Hi, I'd like you to start on a tiny ducted FPV racing quadcopter, the kind people fly round the living room while watching the video in goggles. It's for beginners and for racers in winter, sold under our own brand and built under contract, about 50,000 a year. Mid-priced: parts cost matters, but a craft that breaks in its first week costs us more. Our contract maker is a normal consumer electronics shop with machining, presswork, sheet metal, die casting, plastic and rubber moulding, heat treatment, finishing, coil winding and board assembly, plus the usual catalogue suppliers.

It should stay within 120 mm long and 105 mm wide, and under 50 g ready to fly. It flies on our one-cell 3.8 V, 450 mAh pack (58 x 18 x 7 mm, 12.3 g), drawing 20 W on average for 0.07 h, a bit over four minutes. I want thrust of at least twice its weight. Racers will also try two cells, so the electronics have to take 7.6 V. It will hit walls, chairs and people all day: a flat wall must never reach a blade, and it should survive a 2 m drop onto a hard floor.

The camera is already chosen: 14 x 14 mm, 3.2 g, 5 V, with an M8 lens and an M2 thread in each side. The pilot sets it by hand anywhere from level to 35 degrees up, and it has to stay there in flight. Video goes out as analogue on 5.8 GHz and the transmitter link is 2.4 GHz. Owners must be able to plug in a standard micro-USB cable for setup without a screwdriver, and they'll change broken propellers at home.

The designer's answer:

**What 50 g and 20 W allow**

I aim at 43.8 g with the pack, so each rotor carries 10.95 g (0.107 N) in hover. Flying 0.07 h at 20 W takes 1.4 Wh, 82% of the pack's 1.71 Wh.

A 40 mm propeller sweeps 1,257 mm². Ideal hover power is thrust times induced speed, 0.107 N x 5.9 m/s = 0.63 W a rotor. If motor and propeller together turn only a quarter of their input into that, hover takes about 10 W. The 5 V rail adds up to 0.82 A x 5 V = 4.1 W. That leaves some 6 W for racing.

The width limit would admit 45 mm propellers, which need 11% less ideal hover power. Blades of the same shape would have (45/40)^5 = 1.8 times the inertia, though, and a racer lives on quick throttle response. I stay at 40 mm.

**The pack sets the rotor spacing**

The pack is 18 mm wide and must not block the propellers' wash. I lay it crosswise under the waist and place the rotors 60 mm apart lengthwise. That leaves 20 mm between the front and rear discs, 1 mm clear on each side of the pack in plan. Across the craft 45 mm is enough, with 5 mm between discs. The diagonal comes to 75 mm. Laid lengthwise, the pack would need the 60 mm across the craft, making it about 109 mm wide against the 105 allowed.

**A frame that is its own bumper**

A carbon plate with separate guards would be stiffer, but it adds joints, and joints work loose in crashes. I mould deck, ducts, bumpers, motor hubs and camera cheeks as one polypropylene piece. The material is light and bends rather than cracks. Deck and bumpers are 0.8 mm thick.

Five spokes carry each hub. Four are pairs of 0.75 mm rails joined by a web, 1.9 mm deep in all. The fifth is wider, with a 4 mm slot for the motor's leads.

The bumpers stand about 4 mm outside the blade tips. The duct has about 1.1 mm of radial room at the tips, but its wall ends level with them or up to 2 mm higher. I count it as a guard and claim no extra thrust from it.

**Motors hung under the hubs**

With the propeller above the motor, the spokes would stand in its wash. I hang the motors, so that the spokes lie on the inlet side and thrust pushes each propeller onto its shaft. The leads rise through the wide spoke's slot to the top of the deck, and propellers come off downward past no spokes.

The blades grow from a cup that surrounds the bell, at the bell's own height. Placed below the bell, they would need deeper bumpers.

**Torque at each rotor**

The motor is a direct-drive outrunner with an 8 mm stator, nine teeth and twelve magnets, wound for 16,000 rpm a volt. That is 0.6 mN·m an ampere: 1.5 mN·m lasting at 2.5 A and 3.0 at the 5 A limit.

I estimate 30 g of thrust at about 38,000 rpm on one cell. That is 2.9 W of ideal power. With half the shaft power lost, it takes 5.8 W / 3,980 rad/s = 1.5 mN·m. Hover needs about 0.5.

The 0.35 mm laminations are a compromise. Twelve poles at 40,000 rpm mean 4 kHz in the iron, where thinner sheet would run cooler.

**Shaft and bearings in a bad landing**

Thrust on the bearings is only 0.3 N. A blow on a blade tip is worse. The blade gives way at roughly 4 N, which at 20 mm puts 80 N·mm into the shaft. On the 0.995 mm journal that is 80 / 0.097 mm³ = 830 MPa, so the shaft is hardened 420 stainless steel. That yields at about 1,400 MPa, but the sharp shoulder at the lower bearing can double the stress. The corner needs a radius or an undercut, and its fatigue has to be worked out.

The two 1 x 3 x 1 bearings sit 4.4 mm apart and each take 18 N. That is a lot for so small a bearing. It has to be compared with the maker's static rating; if it is over, the bearings must be larger or further apart.

**Boards, plugs and leads**

The flight board hangs under the deck on four posts through rubber grommets, which shield its gyro from vibration. Its edge is cut back to 21.2 mm from each rotor axis, 1.2 mm outside the tips. The video board stands on it on two headers with unlike pin counts, so it fits one way only. Its whip is 12.5 mm, a quarter wave at 5.8 GHz. A step-up and a step-down converter in series give 5 V from one cell or two.

Flight draws 20 / 3.8 = 5.3 A. A PH 2.0 plug is good for 2 A, so I use a BT2.0, good for 9 A and for 15 A in bursts. The pack and its charger then need the same plug, which the buyer has yet to confirm. The power leads pass through a channel on the battery tray, which keeps them from the propellers and takes the pull of unplugging. The motor leads are soldered to the flight board: small plugs of 1.25 mm pitch are good for 1 A, against the motors' lasting 2.5 A, and could overheat.

**A camera that tilts by hand**

A pod holds the camera between two cheeks. Detents would give fixed steps and wear; friction gives any angle. An M2 screw on each side squeezes cheek and pod through an 80 N conical washer, which keeps most of its force as the plastic creeps. Four rubbing faces x 80 N x 0.2 x 2.2 mm give about 140 mN·m, or 7 N at the fin 20 mm from the pivot. The stops are at -12 and 44.5 degrees. Tipped fully forward, the pod clears the way to the upright USB socket.

**How the pieces are made**

- Frame, pod and tray: injection moulded polypropylene. The frame's mould opens along the rotor axes, with a slide on each side for the pivot and cheek window. Its ducts taper 1 degree.
- Propellers: moulded in nylon 6, which flows into thin edges more readily than polycarbonate.
- Motors: 200,000 a year justify our own pieces. Bases and bell caps are turned aluminium, flux rings turned steel, laminations stamped, and shafts turned, hardened and ground.
- Flight board and video board: FR4, with small parts placed and reflowed, and leaded parts soldered afterwards.
- Bought: camera, pack, magnets, bearings, clips, screws, grommets, bands and connectors.

**Assembly and service**

Each motor is finished on the bench and fixed under its hub by three M1.4 screws from above. The board goes onto its posts from below. The bare ends of the motor leads pass through it and are soldered underneath, before the tray covers them. Four screws through the tray then hold tray and board together. Camera plug, pod and pivot screws follow from above and from the sides. Propellers go on next, with each shaft backed through the hole in its hub so that the bearings don't take the push, and three screws from below hold each to its bell cap. The pack slides in under two silicone bands.

**Check against the brief**

- Size: met, 109 x 94 mm over the bumpers against 120 x 105.
- Mass: 43.8 g as modelled, against 50 g. The boards' small parts aren't in the model yet; they must be weighed and stay within the other 6.2 g.
- 20 W for 0.07 h: the pack holds enough energy; flight time to be tested.
- Thrust: estimated 120 g, 2.7 times the weight; to be tested.
- Two cells: the electronics are laid out for 7.6 V; to be tested. The mean draw can reach 12 A, which the power plug takes only in bursts. Full throttle on one cell is too much for it as well, at 4 x 2.5 A for the motors and 1.1 A for the 5 V rail, so with either pack the software throttles back to 9 A after each burst. Two cells could also drive the motors past the 40,000 rpm they are designed for, so the software caps the speed.
- Flat wall: met in shape, with about 4 mm in hand; how far the bumpers give in a hard hit is to be tested. Near the waist the bumper's edge rises about 0.5 mm above the lowest part of the tips, and the blades are open from below, so a chair rung can still reach them. So can fingers, also from above between the spokes. This hazard stays open: each duct needs a finer guard above and below, or the buyer must be asked about going without. The flight board stops a rotor as soon as a blade is blocked, which limits a cut but doesn't prevent it, and the manual tells the pilot to disarm before reaching for the craft. What the software does in this section has to pass its tests before release.
- 2 m drop (0.86 J): to be tested, bearings above all. A first week of everyday hits isn't shown either and needs its own test.
- Tilt from level to 35 degrees: range met; hold to be tested.
- Camera and pack: the camera fits the pod's 14 mm between its flats. The 18 mm pack has 18.2 mm between the tray's rails, so its width tolerance must be known before they are fixed.
- Radio: video goes out at 5.8 GHz, and the 2.4 GHz receiver sits on the flight board; range to be tested.
- USB without tools: the pod tips out of the way by hand and leaves about 4.5 mm between its fin and the socket's centre; a thick plug body is to be tested.
- Propeller change: to be tested. A press fit alone, with up to 0.1 mm of interference over 1.7 mm of shaft, would take an estimated 30 N to pull off and 60 N to push on. At the widest bore, once the nylon had swollen and relaxed, it would grip with an estimated 2.9 mN·m. The propeller takes about 2.65 of the motor's 3.0 at 5 A, so the margin would be thin, and a propeller that slips can come off at speed. Only about 4 N would keep it on the shaft, and that force needs 3.4 mm to stop its 0.7 g after a 2 m drop; a hard floor can leave less. So three M1.4 screws hold each propeller to its bell cap, whose 1 mm gives three turns of thread, to be tested for repeated changes. The press fit only centres it, with at most 0.08 mm over 0.9 mm. That brings the push to about 60 x 0.8 x 0.9 / 1.7 = 25 N, for which the owner too must back the shaft through its hub, and the pull to 13 N, which passes through the shaft clip and upper bearing. If that exceeds the bearing's axial rating, the owner needs a puller that pushes on the shaft's lower end. A screwdriver and spare screws come in the box.
- Parts cost: not costed; this needs suppliers' quotes and the buyer's target.

Other trade-offs: the soldered motor leads make a motor harder to change. The room for the propeller screws costs about a third of the openings for cooling air under each motor, so its lasting 2.5 A is to be tested. The pack has no cut-off of its own, and a cell run flat can catch fire when recharged. So the craft warns the pilot, and near 3 V a cell the flight board throttles down to a landing, then cuts itself off. There is no power switch; the pilot pulls the plug.

design.py (build123d, millimetres) builds the pieces and their assembly, and ends with product, the parts list, where each made piece names the folder of its shop programs. Its other words: bodies: what moves as one, the first standing still; joins: how the copies of a body hold; joints: a tree, each at 0 in the pose drawn; holds_by: the pair that keeps a setting, or hand, or load; flexible: thin and springy; stops: copies that meet at the end of a range; cables: drawn only; order: each copy with the way it comes from, and how far; show: about six seconds of the product at work; in_place: wound, tied or threaded where it sits; yearly: how many are made in a year; spec: the ratings, loads, sizes and flows of such a product; drives: what moves each axis; balances: it walks, flies, swims or balances; tolerances: datums, sizes and fits that matter, by piece. Part 1 of 2:

FILE: design.py
import math

from build123d import *


# The lens looks along -x. Heights are measured from the seats of the motor screws, which the crown of the deck also reaches.
MOTOR_X, MOTOR_Y = 30, 22.5
CORNERS = [(-1, -1), (-1, 1), (1, 1), (1, -1)]  # front left, front right, rear right, rear left
WALL = 0.8
DRAFT, SHUT_OFF = 1, 3.5  # of walls, and of faces where a mould's halves shut on each other
ON_FLOOR = (Align.CENTER, Align.CENTER, Align.MIN)

# Frame: deck and bumpers
CROWN_R = 410
DUCT_R, DUCT_LIP = 21, 0.5
DUCT_FOOT, DUCT_FOOT_TILT = -6.2, 3
SKIRT_Z, SKIRT_ROUND = -8, 1
SKIRT = [  # a quarter of the outline at SKIRT_Z, from waist to tail: x, y, lean
    (0, 26.9, 19), (3.2, 28, 18), (5.3, 31.2, 15), (7.2, 35.8, 14), (9.9, 40.1, 14), (13.8, 43.3, 13), (19, 45.3, 10), (26, 46.3, 7),
    (33, 46.5, 6), (40, 45.2, 8), (45.8, 43.1, 9), (48.5, 41.2, 9), (50.4, 37.8, 9), (53.1, 30, 10), (54.3, 22, 10), (54.2, 14.6, 11),
    (53.2, 10.8, 12), (50.6, 7.8, 13), (47.6, 4.1, 14), (46.4, 0, 15)]
HEM = [(0, -7.5), (13, -7.7), (21, -8.2), (33, -10.7), (43, -8.8), (70, -8.8)]  # lower edge seen from the side: x, z
NOSE_HEM = [(0, -8.6), (3, -7.4), (5.5, -7), (10.4, -8.9)]  # and from ahead: y, z
NOSE_X = 45
RIM_WINDOWS, RIM_WINDOW, RIM_WINDOW_R = (82, 155), (1.1, 3.5), 22.45
RIM_RIBS = (92, 165)
EYE, EYE_ROUND = [(35.6, 0), (43, -3.3), (43, 3.3)], 1.1

# Frame: hubs and spokes, as on the rear right duct
HUB_R, HUB_LIP, HUB_PLATE, HUB_DEPTH, HUB_HOLE, HUB_PLAY = 5.3, 0.3, 1.6, 2.2, 4, 0.1
HUB_PIP, HUB_PIP_D, HUB_PIP_DEPTH = 3.4, 1.4, 0.15  # a dimple toward the wide spoke
LEAD_ANGLE, SCREW_CIRCLE = 197, 6.6  # the usual three-hole pattern of 08-size motors
MOTOR = (MOTOR_X, MOTOR_Y)
OUTWARD = math.degrees(math.atan2(MOTOR_Y, MOTOR_X))
SPOKE_ANGLES, BRIDGE_ANGLE = (121, 48, -21), -94
ARCH = [  # radius, top of the rails, how much lower they lie toward the outer corner, width
    (4.9, 0, 0.1, 3.7), (9, 0.05, 0.45, 3.55), (13, 0, 0.9, 3.4), (17, -0.4, 1.35, 3.2), (20, -1.05, 1.75, 3.1), (22, -1.8, 2, 3.05), (23.6, -2.85, 2.15, 3)]
BRIDGE_TOP = -0.4
RAIL, SPOKE_DEPTH, WEB = 0.75, 1.9, 0.75
SPOKE_SLOT = (6.2, 14.8, 1.5)  # from, to, width
LEAD_WAY = [(3.9, 17.6), (14.5, 18.6), (27.3, 21.7)]  # middle of the wide spoke
LEAD_SLOT, LEAD_SLOT_END, LEAD_FLOOR = 4, 0.79, (8.1, 13.5)
LEAD_TOP = [(0, 1.5), (14, 1.25), (31, -0.3)]
LEAD_BOTTOM = [(0, -1.1), (9, -1.5), (16, -0.8), (31, -2.6)]

# Frame: cheeks
CHEEK_X = (-17.5, -15, -12, -6, 0, 6, 11, 15)
CHEEK_OUTSIDE = [  # height, front end, rear end, half widths at CHEEK_X
    (-1.1, -22.4, 22.4, (4.6, 6.7, 10, 14.9, 15.6, 14.7, 11.4, 6.7)),
    (0.5, -20.7, 20.5, (4.4, 6.6, 9.5, 12.8, 13.3, 12.5, 10, 6.2)),
    (3, -19.6, 18.8, (4, 6.5, 9.1, 11.3, 11.8, 11.1, 8.8, 5.3)),
    (7.5, -19.3, 17.8, (3.8, 6.4, 8.8, 10.3, 10.5, 9.8, 7.8, 4.5)),
    (13, -19.1, 17.4, (3.7, 6.3, 8.6, 9.6, 9.6, 9.1, 7.3, 4.1)),
    (19.5, -18.9, 17.1, (3.5, 6.1, 8.4, 9, 8.9, 8.6, 6.9, 3.8))]
BAY_X = (-16.8, -14.4, -11.7, -6, 0, 6, 10.6, 14.3)
CHEEK_INSIDE = [
    (-2, -19.9, 19.6, (3.9, 6.2, 9.1, 12.9, 13.5, 12.6, 10, 6.2)),
    (0.5, -19.3, 18.8, (3.6, 5.9, 8.6, 11.4, 11.9, 11.2, 9, 5.5)),
    (3, -18.7, 17.7, (3.3, 5.8, 8.3, 10.3, 10.8, 10.2, 8.1, 4.8)),
    (7.5, -18.4, 16.9, (3, 5.7, 8.15, 9, 9.2, 8.9, 7.2, 4.1)),
    (13, -18.2, 16.5, (2.8, 5.6, 8, 8.3, 8.3, 8.2, 6.7, 3.7)),
    (19.5, -18, 16.2, (2.6, 5.4, 7.8, 8.2, 8.15, 7.8, 6.3, 3.4))]
CHEEK_EDGE = [(-24, 1.8), (-19, 2.5), (-16.5, 3.9), (-14.4, 6.4), (-12.9, 10), (-11.9, 14), (-10, 17.1), (-6.5, 18.4), (-3, 17.6), (0, 15.6),
              (5, 10.9), (10, 6.8), (14, 4.2), (18, 2.3), (24, 0.8)]
CHEEK_WINDOW, CHEEK_WINDOW_ROUND = [(-5.2, 3.8), (5.9, 3.6), (-3.3, 11)], 1.3
PIVOT_X, PIVOT_Z = -4.5, 13
PIVOT_RECESS, PIVOT_SEAT, PIVOT_HOLE = 5.5, 8.9, 2.2
PIVOT_BOSS, PIVOT_FACE, BOSS_LEAD_IN, BOSS_ROOT = 6.2, 7.75, 0.1, 8.35
PIVOT_SCREW, WASHER_D, WASHER_H = 4.5, 4.5, 0.32
CHIN_X, CHIN_EDGE, CHIN_TOP, CHIN_ROOT = -11.1, 5.4, 6, 7.7  # the ledge that the pod's chin meets when tipped forward
STOP_X, STOP_T, STOP_RIB = 4.1, 1.2, [(6.7, 13), (6.8, 9.5), (10, 4), (10, 13)]  # the rib that its back meets at full tilt
TAB = [(11.4, 0), (16.2, 5.2), (20.5, 0), (16.2, -5.2)]
TAB_TOP, TAB_ROUND = -1.3, 2
WELL_X, WELL_R = 12.6, 4.8
BRACE_FOOT = -4.8

# Board posts and the stack under the deck
POSTS = [(-14.5, 0), (14.5, 0), (0, -21), (0, 21)]
POST_D, POST_PIN, POST_PILOT, PILOT_DEPTH = 3.6, 2.7, 1.1, 5.5
BOARD_TOP, BOARD_T = -6.4, 1
GROMMET_D, GROMMET_NECK, GROMMET_FLANGE, GROMMET_SQUEEZE = 5, 3.6, 0.8, 0.2
POST_SHOULDER = BOARD_TOP + GROMMET_FLANGE
POST_END = BOARD_TOP - BOARD_T - GROMMET_FLANGE
TRAY_TOP = POST_END - 2.8  # 0.8 stays free between the power leads and the board's parts, also over a band
TRAY_BOTTOM = TRAY_TOP - WALL
PACK = (18, 58, 7)  # one cell of 450 mAh, fitted as for flight
BAND_T, BAND_W, BAND_Y = 0.5, 4, 12
STAND = PACK[2] + BAND_T - TRAY_BOTTOM

# Camera pod, about its pivot; the lens looks along -x
TILT = 20
POD = [  # x, half width, top, bottom, fullness
    (-9.6, 7.25, 7.4, -7.4, 2), (-6, 7.55, 8.2, -8.1, 2.2), (-2, 7.8, 8.85, -8.8, 2.6), (3, 7.92, 9.25, -9.2, 3.2), (8, 8, 9.45, -9.4, 3.5), (13.5, 8.08, 9.55, -9.5, 3.6)]
FIN = [(-8.8, 0.9, 7.2), (-4, 2, 10.6), (1, 2.7, 13.1), (7, 3.2, 14.8), (13.5, 3.4, 15.8)]  # x, half width at the root, top
FIN_ROOT = 6
POD_BACK = [(3.4, -11), (4.6, -4), (6.1, 2.3), (7.6, 6.7), (9.2, 9.7), (10.7, 11.4), (12.2, 13.2), (12.7, 17)]
POD_WALL, POD_LIP, POD_FLARE, POD_NOSE, LENS_HOLE = 0.75, 0.8, 0.4, 1.4, 11.2
GROOVE_W, GROOVE = 3, [(-10.6, 6.35), (-4, 6.9)]  # its floor: x, y
SADDLE_PLAY, SADDLE_RIM, SADDLE_TOP = 0.15, 0.75, 8.15
LUG_SEAT, LUG_PLAY, RIB_W, RIB_END, RIB_GRIP = 6.3, 0.1, 0.8, -5.6, 0.1

# Propeller
PROP_R, PROP_PITCH, PROP_Z = 20, 31, -7.6
CUP_R, CUP_BORE, CUP_TOP, CUP_END = 6.3, 10.8, -4.2, -10.8
BLADE = [(4.2, 7.2, 0.9), (7, 7.9, 0.85), (11, 8.5, 0.85), (15, 7.7, 0.85), (18, 5.9, 0.8), (19.9, 3.6, 0.8)]  # radius, width in plan, thickness
BLADE_STEEPEST, BLADE_CAMBER, BLADE_EDGE = 35, 0.05, 0.3  # the finest trailing edge that the mould fills
AEROFOIL = [(-1, 0), (-0.7, 0.62), (-0.2, 0.96), (0.4, 1), (0.82, 0.82), (0.96, 0.42), (1, 0)]  # from the trailing edge to the rounded nose: place, share of the thickness
PROP_BOSS, PROP_ARM = 3.6, 3.2
PROP_PRESS, PROP_BAND = 0.045, 0.035  # on the plain ground shaft, and the bore's tolerance each way: the fit only centres the propeller, and its screws hold it
PROP_LEAD_IN, PROP_RELIEF = 0.2, 1  # the bore's lower end stays clear of the shaft
PROP_SCREW, PROP_SCREW_AT = 3, 3.4  # one up through each arm into the bell cap, where it ends flush
PROP_SEAT_D, PROP_SEAT = 2.8, 0.1  # a dimple in each arm for the screw's head
PROP_ANGLES = (-6, -20, 24, 7)

# Motor, size 0802, hanging from its hub; its leads leave along +x
BASE_D, BASE_TOP, BASE_UNDER = 9, -HUB_PLATE, -3
SCALLOP_R, SCALLOP_AT = 2.5, 5
TONGUE_END, TONGUE_W, TONGUE_T, TONGUE_ROUND, TONGUE_NOTCH, TONGUE_ROOT = 7.6, 2.6, 0.6, 0.5, 2.1, 4.4  # the leads are sleeved to it
STEP_D, TUBE_D, TUBE_BORE, TUBE_END = 4.5, 3.9, 2.4, -7
TUBE_FLAT = 1.8  # from the axis; it keys every lamination
BEARING_BORE, BEARING_D, BEARING_W, BEARING_RING = 1, 3, 1, 1.6  # size 681
BALL_CIRCLE, BALL_D = 2, 0.6
BEARING_SEAT, SEAT_BAND = BEARING_D - 0.009, 0.005  # a light press, 3 N7: its middle, and its tolerance each way
STATOR_D, STATOR_TOP, TEETH, POLES = 8, -4.6, 9, 12
SHEET, SHEETS = 0.35, 6
YOKE_R, TOOTH_W, SHOE_R, SLOT_MOUTH, TOOTH_ROUND = 2.4, 0.8, 3.55, 0.6, 0.18
COAT, COAT_R = 0.08, 3.8  # epoxy on the slots and ends of the stack; the pole faces stay bare
COIL = ((2.52, 0.38), (3.36, 0.66))  # radius and build at each end
GLUE = 0.04
LEAD_D, LEAD_PITCH, TAIL_D = 0.7, 0.9, 0.34
LEAD_Z = BASE_TOP - TONGUE_T - LEAD_PITCH / 2
LEAD_JOINT, JOINT_SLEEVE, SLEEVE, SLEEVE_WALL = (5.5, 7.5), (4.6, 9.8), (5.6, 8.4), 0.2  # from the motor's axis
LEAD_TWIST = [(17.6, 19.15, -1.2, 45), (15.6, 18.8, 0.5, 33), (13.3, 18.45, 1.45, 14), (10.9, 18.1, 1.75, 0)]  # x, y, z and slope of the bundle
BELL_D, BELL_BORE, BELL_TOP, RING_END = 10.5, 9.7, -3.8, -8.1
AIR_GAP, MAGNET_W, MAGNET_H = 0.15, 1.8, 3.5  # the magnets stand on the cap, a little below the stator, and so draw the bell against its bearing
CAP_TOP, CAP_END, CAP_BOSS, CAP_BOSS_TOP, CAP_BORE = -7.7, -8.7, 3.4, -7.2, 2
CAP_WINDOW_R, CAP_WINDOW_W, CAP_WINDOW_ARC = 3.1, 2, 40
COMB_H, COMB_PLAY = 0.4, 0.05  # the cap's teeth, which space the magnets
SHAFT_D, SHAFT_TOP, SHAFT_PRESS, LEAD_IN = 1.5, -0.6, 0.035, 0.1
JOURNAL, END_FLOAT = BEARING_BORE - 0.005, 0.2  # 1 g6, which slides through the bearings
CLIP_D, CLIP_T, CLIP_GROOVE, CLIP_MOUTH = 2.25, 0.2, 0.8, 0.58  # DIN 6799 size 0.8, for a shaft of 1
CLIP_Z = BASE_TOP + END_FLOAT
CLIP_GROOVE_W = 0.4  # the narrowest grooving blade; the clip bears on the outer flank only
SCREW_D, SCREW_PITCH, SCREW_HOLE, SCREW_HEAD = 1.4, 0.3, 1.6, (2.5, 0.6)
MOTOR_SCREW, TRAY_SCREW = 3, 4

# Boards, sockets and plugs
BOARD_X, BOARD_Y, BOARD_CLEAR, BOARD_ROUND = 17.8, 24.3, 21.2, 1.2
VIDEO_BOARD = [(-2.4, -10.2), (7, -10.2), (10, -7.2), (10, -4.6), (6.9, -4.6), (6.9, 4.6), (10, 4.6), (10, 7.2), (7, 10.2), (-2.4, 10.2)]
VIDEO_T, VIDEO_ROUND, HEADER_H, HEADER_PITCH = 0.8, 0.6, 3, 1.27
HEADERS = [(0.8, -8.4), (0.8, 8.4)]  # the second pin of each, its ground
HEADER_PINS = (2, 3)  # supply and signals: with unlike counts the video board goes on one way only
PLUG_GRIP = 0.06
ZH_SOCKET, ZH_NOSE, ZH_HEAD, ZH_PITCH = (6, 3.5, 4.5), (4.8, 2.3, 3.3), (6, 2.9, 1.1), 1.5  # JST B3B-ZR and ZHR-3 for the camera, as plain blocks without pins and ears
CAMERA_SOCKET, CAMERA_SOCKET_TURN = (-10, -6), 135
MOTOR_PADS, PAD_PITCH, LEAD_DROP = (5.3, 17.6), 1.25, -1.7  # from LEAD_DROP the motor leads run straight down; their bare ends pass through the board and are soldered underneath
USB_AT, USB_SHELL = (9.3, 0), (2.5, 7.5, 5)  # upright USB micro-B
CAN_D, CAN_L, CAN_PITCH, CAN_FOOT, CAN_TURN, CAN_LIFT = 5, 8, 2, (-11.2, 5.4), -48, 3.8
POWER_PADS, POWER_LEAD = [(-15.75, 4), (-15.75, -4)], 1.5  # plus, minus; 22 AWG
POWER_WAY = [[(-10.6, 4.6), (-6.2, 8), (-4.8, 12.5)], [(-11.4, -2.6), (-6.4, 4), (-3.3, 11.5)]]  # up to the tray's channel
RADIO_PAD, VIDEO_PAD = (10.6, -6.2), (6.6, -7.5)
WHIP_D, WHIP_L, WHIP_FOOT = 0.7, 12.5, (1.5, 0.6)  # a quarter wave at 5.8 GHz, less 3% for its end; upright on the video board's ground, behind the left cheek
AERIAL_D, AERIAL_SLEEVE, AERIAL_AT = 0.6, 5, (9, -6, 11.1)
POWER_PLUG, POWER_PLUG_AT, POWER_PITCH = (6.4, 7, 3.8), (2, 38), 2.5  # BT2.0, good for 9 A and for 15 A in bursts, where a PH 2.0 bears 2 A
POWER_PIN, POWER_NOSE, POWER_GRIP, POWER_SHROUD, POWER_KEY = (1, 3.8), 4.5, 2.4, 0.6, 1.1  # its banana pins without their slits and solder cups

# Tray
TRAY = [(18.6, 0), (9.9, 8.7), (9.9, 16), (8, 16.6), (7, 23.8), (0, 23.8)]  # a quarter of the outline
TRAY_RAIL, TRAY_PLAY, TRAY_GUSSET_Y, DIMPLE_D, DIMPLE_RECESS = 2.4, 0.1, 4.5, 4.8, 3.2
TRAY_SLOTS, TRAY_SLOT = [(0, -4.5), (0, 4.5), (0, -12), (0, 12)], (11, 3.6)
CHANNEL_X, CHANNEL_Y, CHANNEL_H, CHANNEL_PINCH, PINCH_Y = -3.95, (14.6, 22.8), 1.8, 0.25, (15.6, 22)  # for the power leads
HOOK_Y, HOOK_W, HOOK_REACH, HOOK_T = 19.6, 2, 1.7, 0.7
PACK_ROUND = 1.2

# Camera, about the pivot
CAMERA_W, CAMERA_BOARDS, CAMERA_ROUND, HOLDER_D, LUG_D = 14, (3, 6.6), 2.6, 10, 4.6
LENS_D, LENS_FRONT, LENS_BACK, GLASS_D = 10.8, -8.8, -3, 6
LENS_THREAD, LENS_PITCH, LENS_END, LUG_DEPTH = 8, 0.5, 1, 2.6  # the M8 lens mount
CAMERA_LEADS = (-3.5, 0)  # y, z
TILT_DOWN, TILT_UP = -12, 44.5  # tipped fully forward, the fin leaves the way to the USB socket free


def tan(degrees):
    return math.tan(math.radians(degrees))


def polar(radius, degrees, centre=(0, 0)):
    return (centre[0] + radius * math.cos(math.radians(degrees)), centre[1] + radius * math.sin(math.radians(degrees)))


def both_sides(half):
    """A profile from its half at positive first coordinate."""
    return [(-a, b) for a, b in half[:0:-1]] + list(half)


def four_ways(shape):
    """A rear right feature and its mirror images on the other three ducts."""
    front = shape.mirror(Plane.YZ)
    return [shape, front, shape.mirror(Plane.XZ), front.mirror(Plane.XZ)]


def crown(drop=0):
    """All that lies so far under the deck's domed top."""
    return Solid.make_sphere(CROWN_R - drop, Plane((0, 0, -CROWN_R), x_dir=(0, 0, -1), z_dir=(0.6, 0.8, 0)))


def skirt_line(z, inset):
    ring = [Vector(-SKIRT[1][0], SKIRT[1][1]), *(Vector(x, y) for x, y, _ in SKIRT), Vector(SKIRT[-2][0], -SKIRT[-2][1])]
    points, steps = [], [0]
    for before, here, after, (_, _, lean) in zip(ring, ring[1:], ring[2:], SKIRT):
        way = ((here - before).normalized() + (after - here).normalized()).normalized()
        points.append(here + Vector(way.Y, -way.X) * (inset + (z - SKIRT_Z) * tan(lean)) + Vector(0, 0, z))
        steps.append(steps[-1] + (after - here).length)
    return Wire(four_ways(Edge.make_spline(points, [(1, 0, 0), (0, -1, 0)], parameters=steps[:-1], scale=False)))


def skirt_body(inset=0, low=-11):
    return Solid.make_loft([skirt_line(low, inset), skirt_line(0.5, inset)], ruled=True) & crown(inset)


def under_hem(reach=70, floor=-30):
    """All that lies below the bumpers' faceted lower edge."""
    with BuildPart() as below:
        with BuildSketch(Plane.XZ):
            Polygon(*both_sides(HEM), (HEM[-1][0], floor), (-HEM[-1][0], floor), align=None)
        extrude(amount=reach, both=True)
        for side in (-1, 1):
            with BuildSketch(Plane.YZ.offset(side * NOSE_X)):
                Polygon(*both_sides(NOSE_HEM), (NOSE_HEM[-1][0], -12), (-NOSE_HEM[-1][0], -12), align=None)
            extrude(amount=HEM[-1][0] - NOSE_X, dir=(side, 0, 0))
    return below.part


def arch_top(row, angle):
    return row[1] - row[2] * math.cos(math.radians(angle - OUTWARD))


def spoke_section(at, angle, width):
    """Two round-topped rails and the web between them, square to a spoke."""
    half, r, lean = width / 2, RAIL / 2, 0.03
    with BuildSketch(Plane(at, x_dir=(*polar(1, angle + 90), 0), z_dir=(*polar(1, angle), 0)), mode=Mode.PRIVATE) as section:
        with BuildLine():
            Polyline((half - lean, -r), (half, -SPOKE_DEPTH), (-half, -SPOKE_DEPTH), (lean - half, -r))
            ThreePointArc((lean - half, -r), (r - half, 0), (RAIL - lean - half, -r))
            Polyline((RAIL - lean - half, -r), (RAIL - half, WEB - SPOKE_DEPTH), (half - RAIL, WEB - SPOKE_DEPTH), (half - RAIL + lean, -r))
            ThreePointArc((half - RAIL + lean, -r), (half - r, 0), (half - lean, -r))
        make_face()
    return section.sketch.face()


def spoke_sections(angle, rows):
    return [spoke_section((*polar(row[0], angle, MOTOR), arch_top(row, angle)), angle, row[3]) for row in rows]


def spoke_slot(angle):
    start, end, width = SPOKE_SLOT
    with BuildPart() as slot:
        with BuildSketch(Plane.XY.offset(-4)):
            with Locations(polar((start + end) / 2, angle, MOTOR)):
                SlotOverall(end - start, width, rotation=angle)
        extrude(amount=4)
    return slot.part


def spoke(angle):
    with BuildPart() as arm:
        loft(spoke_sections(angle, ARCH))
        add(spoke_slot(angle), mode=Mode.SUBTRACT)
    return arm.part


def bridge():
    """The inner spokes of the two rear hubs, which meet over the keel."""
    rows = ARCH[:5]
    middle = spoke_section((MOTOR_X + MOTOR_Y * tan(BRIDGE_ANGLE + 90) + 0.05, 0, BRIDGE_TOP), -90, rows[-1][3])
    left = [spoke_section((*polar(row[0], -BRIDGE_ANGLE, (MOTOR_X, -MOTOR_Y)), arch_top(row, BRIDGE_ANGLE)), 180 - BRIDGE_ANGLE, row[3]) for row in rows[::-1]]
    with BuildPart() as arm:
        loft([*spoke_sections(BRIDGE_ANGLE, rows), middle, *left])
        add([spoke_slot(BRIDGE_ANGLE), spoke_slot(BRIDGE_ANGLE).mirror(Plane.XZ)], mode=Mode.SUBTRACT)
    return arm.part


def lead_way():
    return Edge.make_three_point_arc(*LEAD_WAY)


def lead_slot():
    """The room between the wide spoke's rails: open to the board and under the motor's leads, with a floor across the duct's wall."""
    with BuildPart() as slot:
        with BuildSketch(Plane.XY.offset(-3)):
            SlotArc(lead_way().trim(0, LEAD_SLOT_END), LEAD_SLOT)
        extrude(amount=6)
        with Locations((LEAD_FLOOR[0], MOTOR_Y, 0.05)):
            Box(LEAD_FLOOR[1] - LEAD_FLOOR[0], 20, 4, align=(Align.MIN, Align.CENTER, Align.MAX), mode=Mode.SUBTRACT)
    return slot.part


def wide_spoke():
    with BuildPart() as arm:
        with BuildSketch(Plane.XY.offset(-3)):
            SlotArc(lead_way(), LEAD_SLOT + 2 * WALL)
        extrude(amount=6)
        with BuildSketch(Plane.XZ):
            with BuildLine():
                ThreePointArc(*LEAD_TOP)
                Spline(*LEAD_BOTTOM)
                Line(LEAD_TOP[0], LEAD_BOTTOM[0])
                Line(LEAD_TOP[-1], LEAD_BOTTOM[-1])
            make_face()
        extrude(amount=-2 * MOTOR_Y, mode=Mode.INTERSECT)
        add(lead_slot(), mode=Mode.SUBTRACT)
        top = max(arm.faces().filter_by(GeomType.CYLINDER), key=lambda face: face.normal_at().Z)
        fillet(top.edges(), 0.3)
        with Locations((*MOTOR, 0)):
            Cylinder(HUB_R - 0.3, 10, mode=Mode.SUBTRACT)
    return arm.part


def hub():
    """A motor's seat: a plate with a low lip above, and a collar below that centres the motor."""
    with BuildPart() as seat:
        with BuildSketch(Plane.XZ):
            Polygon((HUB_HOLE / 2, 0), (HUB_R - 0.7, 0), (HUB_R - 0.55, HUB_LIP), (HUB_R - 0.05, HUB_LIP), (HUB_R, -HUB_DEPTH),
                    (BASE_D / 2 + HUB_PLAY + 0.05, -HUB_DEPTH), (BASE_D / 2 + HUB_PLAY, -HUB_PLATE), (HUB_HOLE / 2, -HUB_PLATE), align=None)
            fillet(vertices().group_by(Axis.Y)[-1].sort_by(Axis.X)[-1], 0.3)
        revolve()
        with PolarLocations(SCREW_CIRCLE / 2, 3, LEAD_ANGLE + 60):
            Hole(SCREW_HOLE / 2)
        with Locations(polar(HUB_PIP, LEAD_ANGLE)):
            Hole(HUB_PIP_D / 2, HUB_PIP_DEPTH)
    return Pos(MOTOR) * seat.part


def tongue_notch():
    """A gap in the hub's collar, which sets the motor by its tongue, and room under the wide spoke for the sleeve."""
    with BuildPart() as notch:
        with Locations(Pos(*MOTOR, -HUB_DEPTH - 1) * Rot(0, 0, LEAD_ANGLE)):
            Box(SLEEVE[0], TONGUE_W + 0.3, 1 + HUB_DEPTH - HUB_PLATE, align=(Align.MIN, Align.CENTER, Align.MIN))
            with Locations((SLEEVE[0] - 0.2, 0)):
                Box(2, TONGUE_W + 0.9, 1.15 + HUB_DEPTH - HUB_PLATE + SLEEVE_WALL, align=(Align.MIN, Align.CENTER, Align.MIN))
    return notch.part


def cheek_body(rows, stations, grow=0):
    wires = []
    for z, front, rear, widths in rows:
        points = [(front - grow, 0, z), *((x * (1 + grow / 25), y + grow * 0.8, z) for x, y in zip(stations, widths)), (rear + grow, 0, z)]
        side = Edge.make_spline(points, [(0, 1, 0), (0, -1, 0)], parameters=[0, 4.3, 7.8, 11.8, 18, 24, 30, 35.5, 40.8, 46.8], scale=False)
        wires.append(Wire([side, side.mirror(Plane.XZ)]))
    return Solid.make_loft(wires)


def over_cheeks(drop=0):
    """All that lies above the cheeks' edge."""
    with BuildPart() as above:
        with BuildSketch(Plane.XZ.shift_origin((0, 0, -drop))):
            with BuildLine():
                Spline(*CHEEK_EDGE)
                Polyline(CHEEK_EDGE[0], (CHEEK_EDGE[0][0], 25), (CHEEK_EDGE[-1][0], 25), CHEEK_EDGE[-1])
            make_face()
        extrude(amount=20, both=True)
    return above.part


def tab_outline():
    with BuildSketch(mode=Mode.PRIVATE) as outline:
        Polygon(*TAB, align=None)
        fillet(outline.vertices().sort_by(Axis.X)[0], TAB_ROUND)
    return outline.sketch.face()


def tab_well(floor=TAB_TOP, grow=0):
    """The room above the rear post's tab, drafted toward the top."""
    low, high = (WELL_R + grow + (z - TAB_TOP) * tan(3) for z in (floor, floor + 12))
    return Solid.make_cone(low, high, 12, Plane((WELL_X, 0, floor), x_dir=(-1, 0, 0), z_dir=(0, 0, 1)))


def side_cuts(reach=14):
    """What the slide forms in the right cheek: the screw's recess and hole, and the window."""
    with BuildPart() as cuts:
        with BuildSketch(Plane.XY.offset(PIVOT_Z)):
            with Locations((PIVOT_X, 0)):
                Polygon((0, PIVOT_FACE - 0.2), (PIVOT_HOLE / 2, PIVOT_FACE - 0.2), (PIVOT_HOLE / 2, PIVOT_SEAT), (PIVOT_RECESS / 2 - 0.1, PIVOT_SEAT),
                        (PIVOT_RECESS / 2 + 0.1, PIVOT_SEAT + 2), (PIVOT_RECESS / 2 + 0.1, reach), (0, reach), align=None)
        revolve(axis=Axis((PIVOT_X, 0, PIVOT_Z), (0, 1, 0)))
        with BuildSketch(Plane.XZ.offset(-reach)):
            Polygon(*CHEEK_WINDOW, align=None)
            fillet(vertices(), CHEEK_WINDOW_ROUND)
        extrude(amount=reach - PIVOT_FACE)
    return cuts.part


def pivot_boss():
    """Inside the right cheek: the pod's saddle rests on it, and its face holds the tilt."""
    with BuildPart() as boss:
        with BuildSketch(Plane.XZ.offset(-PIVOT_FACE)):
            with Locations((PIVOT_X, PIVOT_Z)):
                Circle(PIVOT_BOSS / 2)
        extrude(amount=-2)
        chamfer(boss.faces().sort_by(Axis.Y)[0].edges(), BOSS_LEAD_IN)
    return boss.part


def over_boss(reach=BOSS_ROOT):
    """The room above the right cheek's boss, drafted toward the top: a little at the cheek, and more where the mould's halves shut on each other."""
    with BuildPart() as room:
        for rise in (0, 8):
            cheek, shut = rise * tan(0.6), rise * tan(SHUT_OFF)
            with BuildSketch(Plane.XY.offset(PIVOT_Z + rise)):
                with Locations((PIVOT_X, reach + cheek)):
                    Rectangle(PIVOT_BOSS + 0.2 + 2 * shut, 3 + cheek + shut, align=(Align.CENTER, Align.MAX))
        loft(ruled=True)
    return room.part


def post(top):
    """A board post, hanging from the deck: the grommet sits on its pin, and the tray's screw goes into it."""
    with BuildPart() as stud:
        with BuildSketch(Plane.XZ):
            Polygon((0, top), (POST_D / 2 + (top - POST_SHOULDER) * tan(DRAFT), top), (POST_D / 2, POST_SHOULDER), (POST_PIN / 2, POST_SHOULDER),
                    (POST_PIN / 2 - 0.03, POST_END + 0.2), (POST_PIN / 2 - 0.2, POST_END), (POST_PILOT / 2, POST_END),
                    (POST_PILOT / 2 - 0.06, POST_END + PILOT_DEPTH), (0, POST_END + PILOT_DEPTH), align=None)
        revolve()
    return stud.part


def chin_wedge(low, reach):
    """The ledges' thickness, which grows toward the top."""
    with BuildPart() as wedge:
        with BuildSketch(Plane.XZ):
            foot, head = (WALL / 2 + (z - CHIN_TOP) * tan(SHUT_OFF) for z in (low, 20))
            Polygon((CHIN_X - foot, low), (CHIN_X + foot, low), (CHIN_X + head, 20), (CHIN_X - head, 20), align=None)
        extrude(amount=reach, both=True)
    return wedge.part


def chin_ledges():
    with BuildPart() as ledges:
        with BuildSketch(Plane.YZ.offset(CHIN_X)):
            Polygon((CHIN_ROOT + 0.15, 18), (CHIN_ROOT, CHIN_TOP), (CHIN_EDGE, CHIN_TOP), (CHIN_EDGE + 0.05, CHIN_TOP - 1.5), (10, CHIN_TOP - 5), (10, 18), align=None)
            mirror(about=Plane.YZ)
        extrude(amount=2, both=True)
        add(chin_wedge(CHIN_TOP - 5, 11), mode=Mode.INTERSECT)
    return ledges.part


def brace():
    """A rib from the rear post to the wall of the rear right duct."""
    foot = Vector(POSTS[1])
    span = Vector(MOTOR) - foot
    with BuildPart() as rib:
        with BuildSketch(Plane(foot, x_dir=(-span.Y, span.X, 0), z_dir=span)):
            Polygon((-0.4, TAB_TOP - 0.3), (0.4, TAB_TOP - 0.3), (0.33, BRACE_FOOT), (-0.33, BRACE_FOOT), align=None)
        extrude(amount=span.length - DUCT_R - WALL / 2)
        with Locations(foot):
            Cylinder(POST_PIN / 2, 20, mode=Mode.SUBTRACT)
    return rib.part


def duct_bore():
    return Solid.make_cone(DUCT_R + 12 * tan(DRAFT), DUCT_R - 3 * tan(DRAFT), 15, Plane((*MOTOR, -14), x_dir=(*polar(1, 10), 0), z_dir=(0, 0, 1)))


def duct_wall():
    """What the duct's wall and the rim's ribs take out of the hollow under the deck."""
    foot = Plane((*MOTOR, DUCT_FOOT), z_dir=(*polar(tan(DUCT_FOOT_TILT), OUTWARD), 1))
    with BuildPart() as wall:
        with Locations((*MOTOR, -8)):
            Cone(DUCT_R + WALL - 0.06, DUCT_R + WALL + 0.08, 8, align=ON_FLOOR)
        for angle in RIM_RIBS:
            with BuildSketch(Plane((*polar(DUCT_R, angle, MOTOR), 0), x_dir=(*polar(1, angle + 90), 0), z_dir=(*polar(1, angle), 0))):
                Polygon((-0.42, -0.3), (0.42, -0.3), (0.32, -8), (-0.32, -8), align=None)
            extrude(amount=5)
        split(bisect_by=foot)
    return wall.part


def eye():
    """The three-cornered opening between the rear ducts."""
    with BuildSketch(mode=Mode.PRIVATE) as opening:
        Polygon(*EYE, align=None)
        fillet(opening.vertices(), EYE_ROUND)
    return opening.sketch.face()


def make_frame():
    with BuildPart() as room:
        add(skirt_body(WALL, -12))
        add(four_ways(duct_wall()), mode=Mode.SUBTRACT)
    with BuildPart() as cheeks:
        add(cheek_body(CHEEK_OUTSIDE, CHEEK_X))
        add(over_cheeks(), mode=Mode.SUBTRACT)
    with BuildPart() as bay:
        add(cheek_body(CHEEK_INSIDE, BAY_X))
        with BuildSketch(Plane.XY.offset(TAB_TOP - WALL)) as tabs:
            add(tab_outline())
            mirror(about=Plane.YZ)
        extrude(amount=10, mode=Mode.SUBTRACT)
        add([tab_well(), tab_well().mirror(Plane.YZ), over_boss(), over_boss().mirror(Plane.XZ)])
        add([pivot_boss(), pivot_boss().mirror(Plane.XZ)], mode=Mode.SUBTRACT)
        add(chin_ledges(), mode=Mode.SUBTRACT)
        with BuildSketch(Plane.YZ.offset(STOP_X)):
            Polygon(*STOP_RIB, align=None)
            mirror(about=Plane.YZ)
        extrude(amount=STOP_T, mode=Mode.SUBTRACT)
    with BuildPart() as windows:
        with BuildSketch(Plane.XY.offset(-5)):
            for angle in RIM_WINDOWS:
                with Locations(polar(RIM_WINDOW_R, angle, MOTOR)):
                    Rectangle(*RIM_WINDOW, rotation=angle)
            add(eye())
            mirror(about=Plane.YZ)
            mirror(about=Plane.XZ)
        extrude(amount=5)
    with BuildPart() as frame:
        # Domed deck, bumpers and ducts
        add(skirt_body())
        fillet(frame.faces().filter_by(GeomType.SPHERE).edges(), SKIRT_ROUND)
        add(four_ways(duct_bore()), mode=Mode.SUBTRACT)
        fillet([edge for wire in frame.faces().filter_by(GeomType.SPHERE)[0].inner_wires() for edge in wire.edges()], DUCT_LIP)
        add([under_hem(), *four_ways(lead_slot()), *windows.solids()], mode=Mode.SUBTRACT)
        # Cheeks, spokes and bridges; then the hollow underside
        add([cheeks.part, *(arm for angle in SPOKE_ANGLES for arm in four_ways(spoke(angle))), bridge(), bridge().mirror(Plane.YZ)])
        add(room.part, mode=Mode.SUBTRACT)
        # Hubs, wide spokes with a rib between each pair, board posts with their tabs and braces
        add([*four_ways(hub()), *four_ways(wide_spoke()), *(Pos(at) * post(TAB_TOP + (0.6 if at[1] else -0.4)) for at in POSTS)])
        with Locations((0, LEAD_WAY[0][1], 0), (0, -LEAD_WAY[0][1], 0)):
            Box(3, RAIL, 1.6)
        extrude(tabs.sketch, amount=1.2)
        add([bay.part, side_cuts(), side_cuts().mirror(Plane.XZ), *four_ways(tongue_notch())], mode=Mode.SUBTRACT)
        add(four_ways(brace()))
    return frame.part


def pod_section(x, half, top, bottom, fullness):
    points = []
    for k in range(13):
        across, high = polar(1, 15 * k - 90)
        reach = (abs(across) ** fullness + abs(high) ** fullness) ** (-1 / fullness)
        points.append((x, half * reach * across, (top if high > 0 else -bottom) * reach * high))
    side = Edge.make_spline(points, [(0, 2, 0), (0, -2, 0)], parameters=list(range(13)), scale=False)
    return Wire([side, side.mirror(Plane.XZ)])


def pod_body(wall=0):
    return Solid.make_loft([pod_section(x, half - wall, top - wall, bottom + wall, fullness) for x, half, top, bottom, fullness in POD])


def fin_body(wall=0):
    wires = []
    for x, half, top in FIN[bool(wall):]:
        high, wide = top - wall - FIN_ROOT, half * 1.15 - wall
        points = [(x, wide * a, FIN_ROOT + high * b) for a, b in ((-1, 0), (-0.85, 0.45), (-0.5, 0.86), (0, 1), (0.5, 0.86), (0.85, 0.45), (1, 0))]
        wires.append(Wire([Edge.make_spline(points, parameters=[0, 1.5, 3, 4, 5, 6.5, 8]), Edge.make_line(points[-1], points[0])]))
    return Solid.make_loft(wires)


def behind_pod():
    """All that lies behind the pod's slanted back edge."""
    with BuildPart() as behind:
        with BuildSketch(Plane.XZ):
            with BuildLine():
                Spline(*POD_BACK)
                Polyline(POD_BACK[0], (POD_BACK[0][0], -30), (30, -30), (30, 30), (POD_BACK[-1][0], 30), POD_BACK[-1])
            make_face()
        extrude(amount=20, both=True)
    return behind.part


def side_wedges(floor, width):
    """All that lies outside a line of x and y on both sides of the pod, in a band that is drafted wider toward the lens."""
    (front, _), (back, _) = floor[0], floor[-1]
    with BuildPart() as wedges:
        with BuildSketch():
            Polygon(*floor, (back, 9), (front, 9), align=None)
            mirror(about=Plane.XZ)
        extrude(amount=width, both=True)
        with BuildSketch(Plane.XZ):
            wide = width / 2 + (back - front) * tan(DRAFT)
            Polygon((front, -wide), (back, -width / 2), (back, width / 2), (front, wide), align=None)
        extrude(amount=10, both=True, mode=Mode.INTERSECT)
    return wedges.part


def pod_outside():
    front = POD[0][0]
    with BuildPart() as pod:
        add(pod_body())
        fillet(pod.faces().sort_by(Axis.X)[0].edges(), POD_LIP)
        add(fin_body())
        # The rim flares out from the lens
        with BuildSketch():
            Polygon((front - 1, 0), (front - 1, LENS_HOLE / 2 + 1.3), (front + POD_FLARE, LENS_HOLE / 2), (front + POD_FLARE, 0), align=None)
        revolve(axis=Axis.X, mode=Mode.SUBTRACT)
        # A groove on each side
        add(side_wedges(GROOVE, GROOVE_W), mode=Mode.SUBTRACT)
        # Saddles, open below: the pod is lowered until they rest on the cheeks' bosses, and the screws' holes are then in line
        seat = (PIVOT_BOSS + SADDLE_PLAY) / 2
        for side in (-1, 1):
            with BuildSketch(Plane.XZ.offset(side * SADDLE_TOP)):
                Circle(seat + SADDLE_RIM)
                Rectangle(12, 12, rotation=TILT, align=(Align.CENTER, Align.MIN), mode=Mode.INTERSECT)
            extrude(amount=-side)
            with BuildSketch(Plane.XZ.offset(side * PIVOT_FACE)):
                Circle(seat)
                with Locations(Rot(0, 0, TILT)):
                    Polygon((-seat, 0), (-seat - 1, -7), (seat + 1, -7), (seat, 0), align=None)
            extrude(amount=side, mode=Mode.SUBTRACT)
    return pod.part


def pod_room():
    front, lug = POD[0][0], (LUG_D + LUG_PLAY) / 2
    with BuildPart() as room:
        add(pod_body(POD_WALL))
        add(fin_body(POD_WALL))
        split(bisect_by=Plane.YZ.offset(front + POD_NOSE))
        # Flats behind the saddles bear on the camera's lugs
        with BuildSketch():
            Polygon(*((x, CAMERA_W / 2 + x * tan(0.6)) for x in (-4, POD[-1][0])), (POD[-1][0], 9), (-4, 9), align=None)
            mirror(about=Plane.XZ)
        extrude(amount=6, both=True, mode=Mode.SUBTRACT)
        # Pads behind the grooves end in half-round seats, which stop the lugs in line with the holes
        with BuildPart(mode=Mode.SUBTRACT):
            add(side_wedges([(front, GROOVE[0][1] - 0.7), (GROOVE[1][0], LUG_SEAT - 0.2), (-0.5, LUG_SEAT)], 2 * lug + 1))
            Cylinder(lug, CAMERA_W, rotation=(90, 0, 0), mode=Mode.SUBTRACT)
        with BuildSketch(Plane.YZ.offset(front + POD_FLARE)):
            Circle(LENS_HOLE / 2)
        extrude(amount=POD_NOSE)
        # Four ribs grip the lens, so that pod and camera are handled as one
        grip = (LENS_D - RIB_GRIP) / 2
        for angle in range(45, 360, 90):
            with BuildSketch(Plane.XY.rotated((angle, 0, 0))):
                Polygon((front + POD_NOSE - 0.3, grip), (RIB_END - 0.8, grip), (RIB_END, grip + 0.5), (RIB_END, 9), (front + POD_NOSE - 0.3, 9), align=None)
            extrude(amount=RIB_W / 2, both=True, mode=Mode.SUBTRACT)
    return room.part


def make_camera_pod():
    with BuildPart() as pod:
        add(pod_outside())
        add(behind_pod(), mode=Mode.SUBTRACT)
        add(pod_room(), mode=Mode.SUBTRACT)
        Cylinder(PIVOT_HOLE / 2, 20, rotation=(90, 0, 0), mode=Mode.SUBTRACT)
    return pod.part


def blade_slope(radius):
    return min(PROP_PITCH / (2 * math.pi * radius), tan(BLADE_STEEPEST))


def blade_line(radius, width, across):
    """Height of a blade's mean surface; across runs from -1 at the trailing edge to 1 at the leading edge."""
    return PROP_Z + across * width / 2 * blade_slope(radius) + BLADE_CAMBER * width * (1 - across ** 2)


def blade(hand):
    wires, steps = [], [math.acos(-across) + 2 * across for across, _ in AEROFOIL]
    for radius, width, thick in BLADE:
        steep = math.hypot(1, blade_slope(radius))
        skins = [[(radius, hand * across * width / 2, blade_line(radius, width, across) + side * (BLADE_EDGE + share * (thick - BLADE_EDGE)) / 2) for across, share in AEROFOIL]
                 for side in (steep, -steep)]
        upper, lower = (Edge.make_spline(skin, parameters=steps) for skin in skins)
        wires.append(Wire([upper, Edge.make_line(skins[0][-1], skins[1][-1]), lower, Edge.make_line(skins[1][0], skins[0][0])]))
    return Solid.make_loft(wires)


def propeller(hand):
    """hand: 1 turns anticlockwise seen from above."""
    lean = (CUP_TOP - CUP_END) * tan(0.6)
    with BuildPart() as prop:
        with Locations((0, 0, CUP_END)):
            Cone(CUP_R, CUP_R - lean, CUP_TOP - CUP_END, align=ON_FLOOR, rotation=(0, 0, 45))
        fillet(prop.faces().sort_by(Axis.Z)[0].edges(), 0.4)
        with PolarLocations(0, 4):
            add(blade(hand))
        with Locations((0, 0, CAP_END)):
            Cone(CUP_BORE / 2 - 0.05, CUP_BORE / 2 + 0.03, 6, align=ON_FLOOR, mode=Mode.SUBTRACT)
        # Three windows leave three arms between the cup and the shaft's boss
        with BuildSketch(Plane.XY.offset(CUP_END)) as windows:
            Circle(CUP_BORE / 2 - 0.4)
            Circle(PROP_BOSS / 2, mode=Mode.SUBTRACT)
            with PolarLocations(CUP_R / 2, 3):
                Rectangle(CUP_R, PROP_ARM, mode=Mode.SUBTRACT)
            fillet(windows.vertices(), 0.6)
            Circle((SHAFT_D - PROP_PRESS) / 2)
        extrude(amount=CAP_END - CUP_END, mode=Mode.SUBTRACT)
        with Locations((0, 0, CAP_END - PROP_LEAD_IN)):
            Cone((SHAFT_D - PROP_PRESS) / 2, SHAFT_D / 2 + PROP_LEAD_IN, PROP_LEAD_IN, align=ON_FLOOR, mode=Mode.SUBTRACT)
        with Locations((0, 0, CUP_END)):
            Cylinder(SHAFT_D / 2 + 0.05, PROP_RELIEF, align=ON_FLOOR, mode=Mode.SUBTRACT)
            with PolarLocations(PROP_SCREW_AT, 3):
                Cylinder(SCREW_HOLE / 2, CAP_END - CUP_END, align=ON_FLOOR, mode=Mode.SUBTRACT)
                Cylinder(PROP_SEAT_D / 2, PROP_SEAT, align=ON_FLOOR, mode=Mode.SUBTRACT)
    return prop.part


def make_propeller_cw():
    return propeller(-1)


def make_propeller_ccw():
    return propeller(1)


def make_motor_base():
    with BuildPart() as base:
        with BuildSketch(Plane.XZ):
            seat, bore = BEARING_SEAT / 2, TUBE_BORE / 2
            Polygon((seat, BASE_TOP), (BASE_D / 2, BASE_TOP), (BASE_D / 2, BASE_UNDER), (STEP_D / 2, BASE_UNDER), (STEP_D / 2, STATOR_TOP),
                    (TUBE_D / 2, STATOR_TOP), (TUBE_D / 2, TUBE_END), (seat, TUBE_END), (seat, TUBE_END + BEARING_W), (bore, TUBE_END + BEARING_W),
                    (bore, BASE_TOP - BEARING_W), (seat, BASE_TOP - BEARING_W), align=None)
            ends = vertices().group_by(Axis.Y)
            chamfer([*ends[0], ends[-1].sort_by(Axis.X)[0]], LEAD_IN)
        revolve()
        with Locations((0, 0, BASE_TOP)):
            with PolarLocations(SCALLOP_AT, 2, 120, 240):
                Hole(SCALLOP_R, BASE_TOP - BASE_UNDER)
            with PolarLocations(SCREW_CIRCLE / 2, 3, 60):
                Hole(SCREW_D / 2, BASE_TOP - BASE_UNDER)
        # The third scallop leaves a floor, which runs on as the tongue between two notches
        with BuildSketch(Plane.XY.offset(BASE_TOP - TONGUE_T)):
            with Locations((SCALLOP_AT, 0)):
                Circle(SCALLOP_R)
        extrude(amount=-2, mode=Mode.SUBTRACT)
        with BuildSketch(Plane.XY.offset(BASE_TOP)) as tongue:
            with Locations((SCALLOP_AT - 1, 0)):
                Rectangle(TONGUE_END - SCALLOP_AT + 1, TONGUE_W, align=(Align.MIN, Align.CENTER))
            fillet(tongue.vertices().group_by(Axis.X)[-1], TONGUE_ROUND)
        extrude(amount=-TONGUE_T)
        with BuildSketch(Plane.XY.offset(BASE_TOP)):
            with Locations((TONGUE_ROOT + 2, 0)):
                with GridLocations(0, TONGUE_W + TONGUE_NOTCH, 1, 2):
                    SlotCenterToCenter(4, TONGUE_NOTCH)
        extrude(amount=BASE_UNDER - BASE_TOP, mode=Mode.SUBTRACT)
        with Locations((TUBE_FLAT, 0, TUBE_END)):
            Box(1, TUBE_D, STATOR_TOP - TUBE_END, align=(Align.MIN, Align.CENTER, Align.MIN), mode=Mode.SUBTRACT)
    return base.part


def lamination_outline():
    """Nine teeth with pole shoes round the yoke: x, y and the corner's radius."""
    corners = []
    for k in range(TEETH):
        tooth = Rot(0, 0, 360 * k / TEETH)
        mouth = 180 / TEETH - math.degrees(SLOT_MOUTH / STATOR_D)
        half = [(math.sqrt(YOKE_R ** 2 - TOOTH_W ** 2 / 4), TOOTH_W / 2, TOOTH_ROUND), (SHOE_R, TOOTH_W / 2, TOOTH_ROUND), (*polar(SHOE_R + 0.05, mouth), TOOTH_ROUND),
                (*polar(STATOR_D / 2 + 0.01, mouth), TOOTH_ROUND), (*polar(STATOR_D / 2 + 0.01, mouth / 3), STATOR_D / 2 - 1)]
        for x, y, radius in [(x, -y, radius) for x, y, radius in half] + half[::-1]:
            at = (tooth * Pos(x, y)).position
            corners.append((at.X, at.Y, radius))
    return corners


def stator_face():
    corners = lamination_outline()
    with BuildSketch(mode=Mode.PRIVATE) as teeth:
        with BuildLine():
            FilletPolyline(*(corner[:2] for corner in corners), radius=[corner[2] for corner in corners], close=True)
        make_face()
    return teeth.sketch.face()


def make_lamination():
    with BuildSketch() as bore:
        Circle((TUBE_D + GLUE) / 2)
        split(bisect_by=Plane.YZ.offset(TUBE_FLAT + GLUE / 2), keep=Keep.BOTTOM)
    with BuildPart() as sheet:
        with BuildSketch():
            add(stator_face())
            add(bore.sketch, mode=Mode.SUBTRACT)
        extrude(amount=SHEET)
    return sheet.part


def stack_body(coat=0):
    with BuildPart() as stack:
        with BuildSketch(Plane.XY.offset(STATOR_TOP + coat)):
            add(stator_face())
            if coat:
                offset(amount=coat)
        extrude(amount=-SHEETS * SHEET - 2 * coat)
    return stack.part


def make_slot_insulation():
    with BuildPart() as coat:
        add(stack_body(COAT))
        add(ring(STEP_D + GLUE, 2 * COAT_R, TUBE_END, BASE_UNDER), mode=Mode.INTERSECT)
        add(stack_body(), mode=Mode.SUBTRACT)
    return coat.part

def make_winding():
    """Nine coils on the coated teeth, the wires that cross between them, and the three tails with their solder joints."""
    wide, high = TOOTH_W + 2 * COAT, SHEETS * SHEET + 2 * COAT
    middle = STATOR_TOP - SHEETS * SHEET / 2
    with BuildPart() as coil:
        for radius, build in COIL:
            with BuildSketch(Plane.YZ.offset(radius)):
                with Locations((0, middle)):
                    RectangleRounded(wide + 2 * build, high + 2 * build, build + 0.1)
        loft()
        with Locations((0, 0, middle)):
            Box(STATOR_D, wide, high, mode=Mode.SUBTRACT)
    with BuildPart() as winding:
        with PolarLocations(0, TEETH):
            add(coil.part)
        add(ring(2 * COIL[0][0] + 0.2, 2 * COIL[0][0] + 1.3, STATOR_TOP + COAT + 0.3, STATOR_TOP + COAT + 0.75))
        for k in (-1, 0, 1):
            foot = (math.sqrt((COIL[0][0] + 0.37) ** 2 - (k * LEAD_PITCH) ** 2), k * LEAD_PITCH, STATOR_TOP + COAT + 0.65)
            with BuildLine() as tail:
                FilletPolyline(foot, (*foot[:2], LEAD_Z), (LEAD_JOINT[0], foot[1], LEAD_Z), radius=1)
            with BuildSketch(Plane(foot)):
                Circle(TAIL_D / 2)
            sweep(path=tail.line)
            with BuildSketch(Plane.YZ.offset(LEAD_JOINT[0])):
                with Locations((k * LEAD_PITCH, LEAD_Z)):
                    Circle(LEAD_D / 2)
            extrude(amount=LEAD_JOINT[1] - LEAD_JOINT[0])
    return winding.part


def make_joint_sleeve():
    """Each phase's solder joint has its own."""
    return ring(LEAD_D, LEAD_PITCH, *JOINT_SLEEVE)


def make_lead_sleeve():
    """One tube, as shrunk round the three sleeved joints and the base's tongue."""
    with BuildSketch() as bundle:
        with Locations((0, LEAD_Z)):
            SlotCenterToCenter(2 * LEAD_PITCH, LEAD_PITCH)
            Rectangle(3 * LEAD_PITCH, BASE_TOP - LEAD_Z, align=(Align.CENTER, Align.MIN))
    with BuildPart() as sleeve:
        with BuildSketch(Plane.YZ.offset(SLEEVE[0])):
            offset(bundle.sketch, SLEEVE_WALL)
            add(bundle.sketch, mode=Mode.SUBTRACT)
        extrude(amount=SLEEVE[1] - SLEEVE[0])
    return sleeve.part


def ring(bore, outside, low, high):
    with BuildPart() as tube:
        with BuildSketch(Plane.XY.offset(low)):
            Circle(outside / 2)
            Circle(bore / 2, mode=Mode.SUBTRACT)
        extrude(amount=high - low)
    return tube.part


def make_bearing_outer_ring():
    with BuildPart() as outer:
        add(ring(TUBE_BORE, BEARING_D, 0, BEARING_W))
        chamfer(outer.edges().filter_by(GeomType.CIRCLE).group_by(SortBy.RADIUS)[-1], LEAD_IN)
        add(ring(BEARING_RING + 0.06, TUBE_BORE, 0.1, BEARING_W - 0.1))
        with Locations((0, 0, BEARING_W / 2)):  # the balls, as one solid ring
            Torus(BALL_CIRCLE / 2, BALL_D / 2 - 0.01)
    return outer.part


def make_bearing_inner_ring():
    with BuildPart() as inner:
        add(ring(BEARING_BORE, BEARING_RING, 0, BEARING_W))
        with Locations((0, 0, BEARING_W / 2)):
            Torus(BALL_CIRCLE / 2, BALL_D / 2 + 0.01, mode=Mode.SUBTRACT)
    return inner.part


def make_flux_ring():
    return ring(BELL_BORE, BELL_D, RING_END, BELL_TOP)


def make_magnet():
    with BuildPart() as magnet:
        add(ring(STATOR_D + 2 * AIR_GAP, BELL_BORE - GLUE, CAP_TOP, CAP_TOP + MAGNET_H))
        Box(BELL_D, MAGNET_W, 30, align=(Align.MIN, Align.CENTER, Align.CENTER), mode=Mode.INTERSECT)
    return magnet.part


def make_bell_cap():
    with BuildPart() as cap:
        with BuildSketch(Plane.XZ):
            spigot, comb = (BELL_BORE - GLUE) / 2, STATOR_D / 2 + AIR_GAP
            Polygon((CAP_BORE / 2, CAP_END), (BELL_D / 2, CAP_END), (BELL_D / 2, RING_END), (spigot, RING_END), (spigot, CAP_TOP + COMB_H), (comb, CAP_TOP + COMB_H),
                    (comb, CAP_TOP), (CAP_BOSS / 2, CAP_TOP), (CAP_BOSS / 2, CAP_BOSS_TOP), (CAP_BORE / 2, CAP_BOSS_TOP), align=None)
        revolve()
        # A pocket for each magnet
        with BuildSketch(Plane.XY.offset(CAP_TOP)):
            with PolarLocations(spigot, POLES):
                Rectangle(2, MAGNET_W + COMB_PLAY)
        extrude(amount=COMB_H, mode=Mode.SUBTRACT)
        with BuildSketch(Plane.XY.offset(CAP_END)):
            with PolarLocations(0, 3):
                SlotArc(Edge.make_three_point_arc(*(polar(CAP_WINDOW_R, 60 + k * CAP_WINDOW_ARC / 2) for k in (-1, 0, 1))), CAP_WINDOW_W)
            with PolarLocations(PROP_SCREW_AT, 3):  # tapped for the propeller's screws
                Circle(SCREW_D / 2)
        extrude(amount=CAP_TOP - CAP_END, mode=Mode.SUBTRACT)
    return cap.part


def shaft_profile(stock=0, groove=True):
    """Radius and height from the propeller's end up: its plain seat, the knurled collar in the cap, the bearing's shoulder, the journal and the clip's groove."""
    seat, collar, journal, lead = SHAFT_D / 2 + stock, (CAP_BORE + SHAFT_PRESS) / 2 + stock, JOURNAL / 2 + stock, LEAD_IN
    low, high = CLIP_Z + CLIP_T - CLIP_GROOVE_W, CLIP_Z + CLIP_T
    neck = [(journal, low), (CLIP_GROOVE / 2, low), (CLIP_GROOVE / 2, high), (journal, high)] if groove else []
    return [(0, CUP_END), (SHAFT_D / 2 - 2 * lead, CUP_END), (seat, CUP_END + 2 * lead + stock), (seat, CAP_END), (collar - lead, CAP_END), (collar, CAP_END + 3 * lead),
            (collar, CAP_BOSS_TOP), (SHAFT_D / 2, CAP_BOSS_TOP), (SHAFT_D / 2, TUBE_END), (journal, TUBE_END), *neck,
            (journal, SHAFT_TOP - lead - stock), (JOURNAL / 2 - lead, SHAFT_TOP), (0, SHAFT_TOP)]


def make_motor_shaft():
    with BuildPart() as shaft:
        with BuildSketch(Plane.XZ):
            Polygon(*shaft_profile(), align=None)
        revolve()
    return shaft.part


def make_shaft_clip():
    with BuildPart() as clip:
        with BuildSketch():
            Circle(CLIP_D / 2)
            Circle(CLIP_GROOVE / 2, mode=Mode.SUBTRACT)
            jaw = CLIP_MOUTH / 2
            Polygon((0, -jaw), (0.4, -jaw), (CLIP_D, -1), (CLIP_D, 1), (0.4, jaw), (0, jaw), align=None, mode=Mode.SUBTRACT)
            with PolarLocations(CLIP_GROOVE / 2 + 0.05, 2, 120, 240):
                Circle(0.25, mode=Mode.SUBTRACT)
        extrude(amount=CLIP_T)
    return clip.part


def cross_head_screw(d, length, head, high):
    with BuildPart() as screw:
        with BuildSketch(Plane.XZ):
            Polygon((0, -length), (d / 2 - 0.15, -length), (d / 2, 0.15 - length), (d / 2, 0), (head / 2, 0), (head / 2, high), (0, high), align=None)
            fillet(vertices().group_by(Axis.Y)[-1].sort_by(Axis.X)[-1], high * 0.6)
        revolve()
        for plane in (Plane.XZ, Plane.YZ):
            with BuildSketch(plane):
                Polygon((-head * 0.3, high), (-head * 0.08, high * 0.1), (head * 0.08, high * 0.1), (head * 0.3, high), align=None)
            extrude(amount=head * 0.07, both=True, mode=Mode.SUBTRACT)
    return screw.part


def make_motor_screw():
    return cross_head_screw(SCREW_D, MOTOR_SCREW, *SCREW_HEAD)


def make_propeller_screw():
    return cross_head_screw(SCREW_D, PROP_SCREW, *SCREW_HEAD)


def make_tray_screw():
    return cross_head_screw(SCREW_D, TRAY_SCREW, *SCREW_HEAD)


def make_pivot_screw():
    return cross_head_screw(2, PIVOT_SCREW, 4, 1.3)


def make_pivot_washer():
    return ring(PIVOT_HOLE, WASHER_D, 0, WASHER_H)  # the room that the coned washer takes when squeezed


def make_flight_board():
    with BuildPart() as board:
        with BuildSketch() as outline:
            Rectangle(2 * BOARD_X, 2 * BOARD_Y)
            with GridLocations(2 * MOTOR_X, 2 * MOTOR_Y, 2, 2):
                Circle(BOARD_CLEAR, mode=Mode.SUBTRACT)
            fillet(outline.vertices(), BOARD_ROUND)
            with Locations(*POSTS):
                Circle(GROMMET_NECK / 2, mode=Mode.SUBTRACT)
        extrude(amount=BOARD_T)
    return board.part


def make_video_board():
    with BuildPart() as board:
        with BuildSketch() as outline:
            Polygon(*VIDEO_BOARD, align=None)
            fillet(outline.vertices(), VIDEO_ROUND)
        extrude(amount=VIDEO_T)
    return board.part


def make_grommet():
    """As moulded: the post's shoulder and the tray squeeze its flanges."""
    flange = GROMMET_FLANGE + GROMMET_SQUEEZE
    with BuildPart() as grommet:
        add(ring(POST_PIN, GROMMET_D, -flange, BOARD_T + flange))
        fillet(grommet.edges().filter_by(GeomType.CIRCLE).group_by(SortBy.RADIUS)[-1], GROMMET_FLANGE / 2)
        add(ring(GROMMET_NECK, GROMMET_D + 1, 0, BOARD_T), mode=Mode.SUBTRACT)
    return grommet.part


def stack_header(pins):
    """About its second pin."""
    with BuildPart() as header:
        with Locations((-1.5 * HEADER_PITCH, 0)):
            Box(pins * HEADER_PITCH, 2, HEADER_H, align=(Align.MIN, Align.CENTER, Align.MIN))
        chamfer(header.edges().filter_by(Axis.Z), 0.3)
    return header.part


def make_supply_header():
    return stack_header(HEADER_PINS[0])


def make_signal_header():
    return stack_header(HEADER_PINS[1])


def board_socket(body, nose):
    with BuildPart() as socket:
        Box(*body, align=ON_FLOOR)
        with Locations((0, 0, body[2] - nose[2])):
            Box(*nose, align=ON_FLOOR, mode=Mode.SUBTRACT)
            with Locations((0, body[1] / 2, 0)):
                Box(1.6, body[1] - nose[1], nose[2], align=ON_FLOOR, mode=Mode.SUBTRACT)  # keyway
    return socket.part


def lead_plug(body, nose, head, pitch):
    with BuildPart() as plug:
        with Locations((0, 0, body[2] - nose[2])):
            Box(nose[0] + PLUG_GRIP, *nose[1:], align=ON_FLOOR)
            with Locations((0, nose[1] / 2, 0)):
                Box(1.4, head[1] - nose[1], nose[2], align=ON_FLOOR)  # key
        with Locations((0, 0, body[2])):
            Box(*head, align=ON_FLOOR)
        with Locations((0, 0, body[2] + head[2])):
            with GridLocations(pitch, 0, 3, 1):
                Box(0.9, 1.2, 1, mode=Mode.SUBTRACT)
    return plug.part


def make_camera_socket():
    return board_socket(ZH_SOCKET, ZH_NOSE)


def make_camera_plug():
    return lead_plug(ZH_SOCKET, ZH_NOSE, ZH_HEAD, ZH_PITCH)
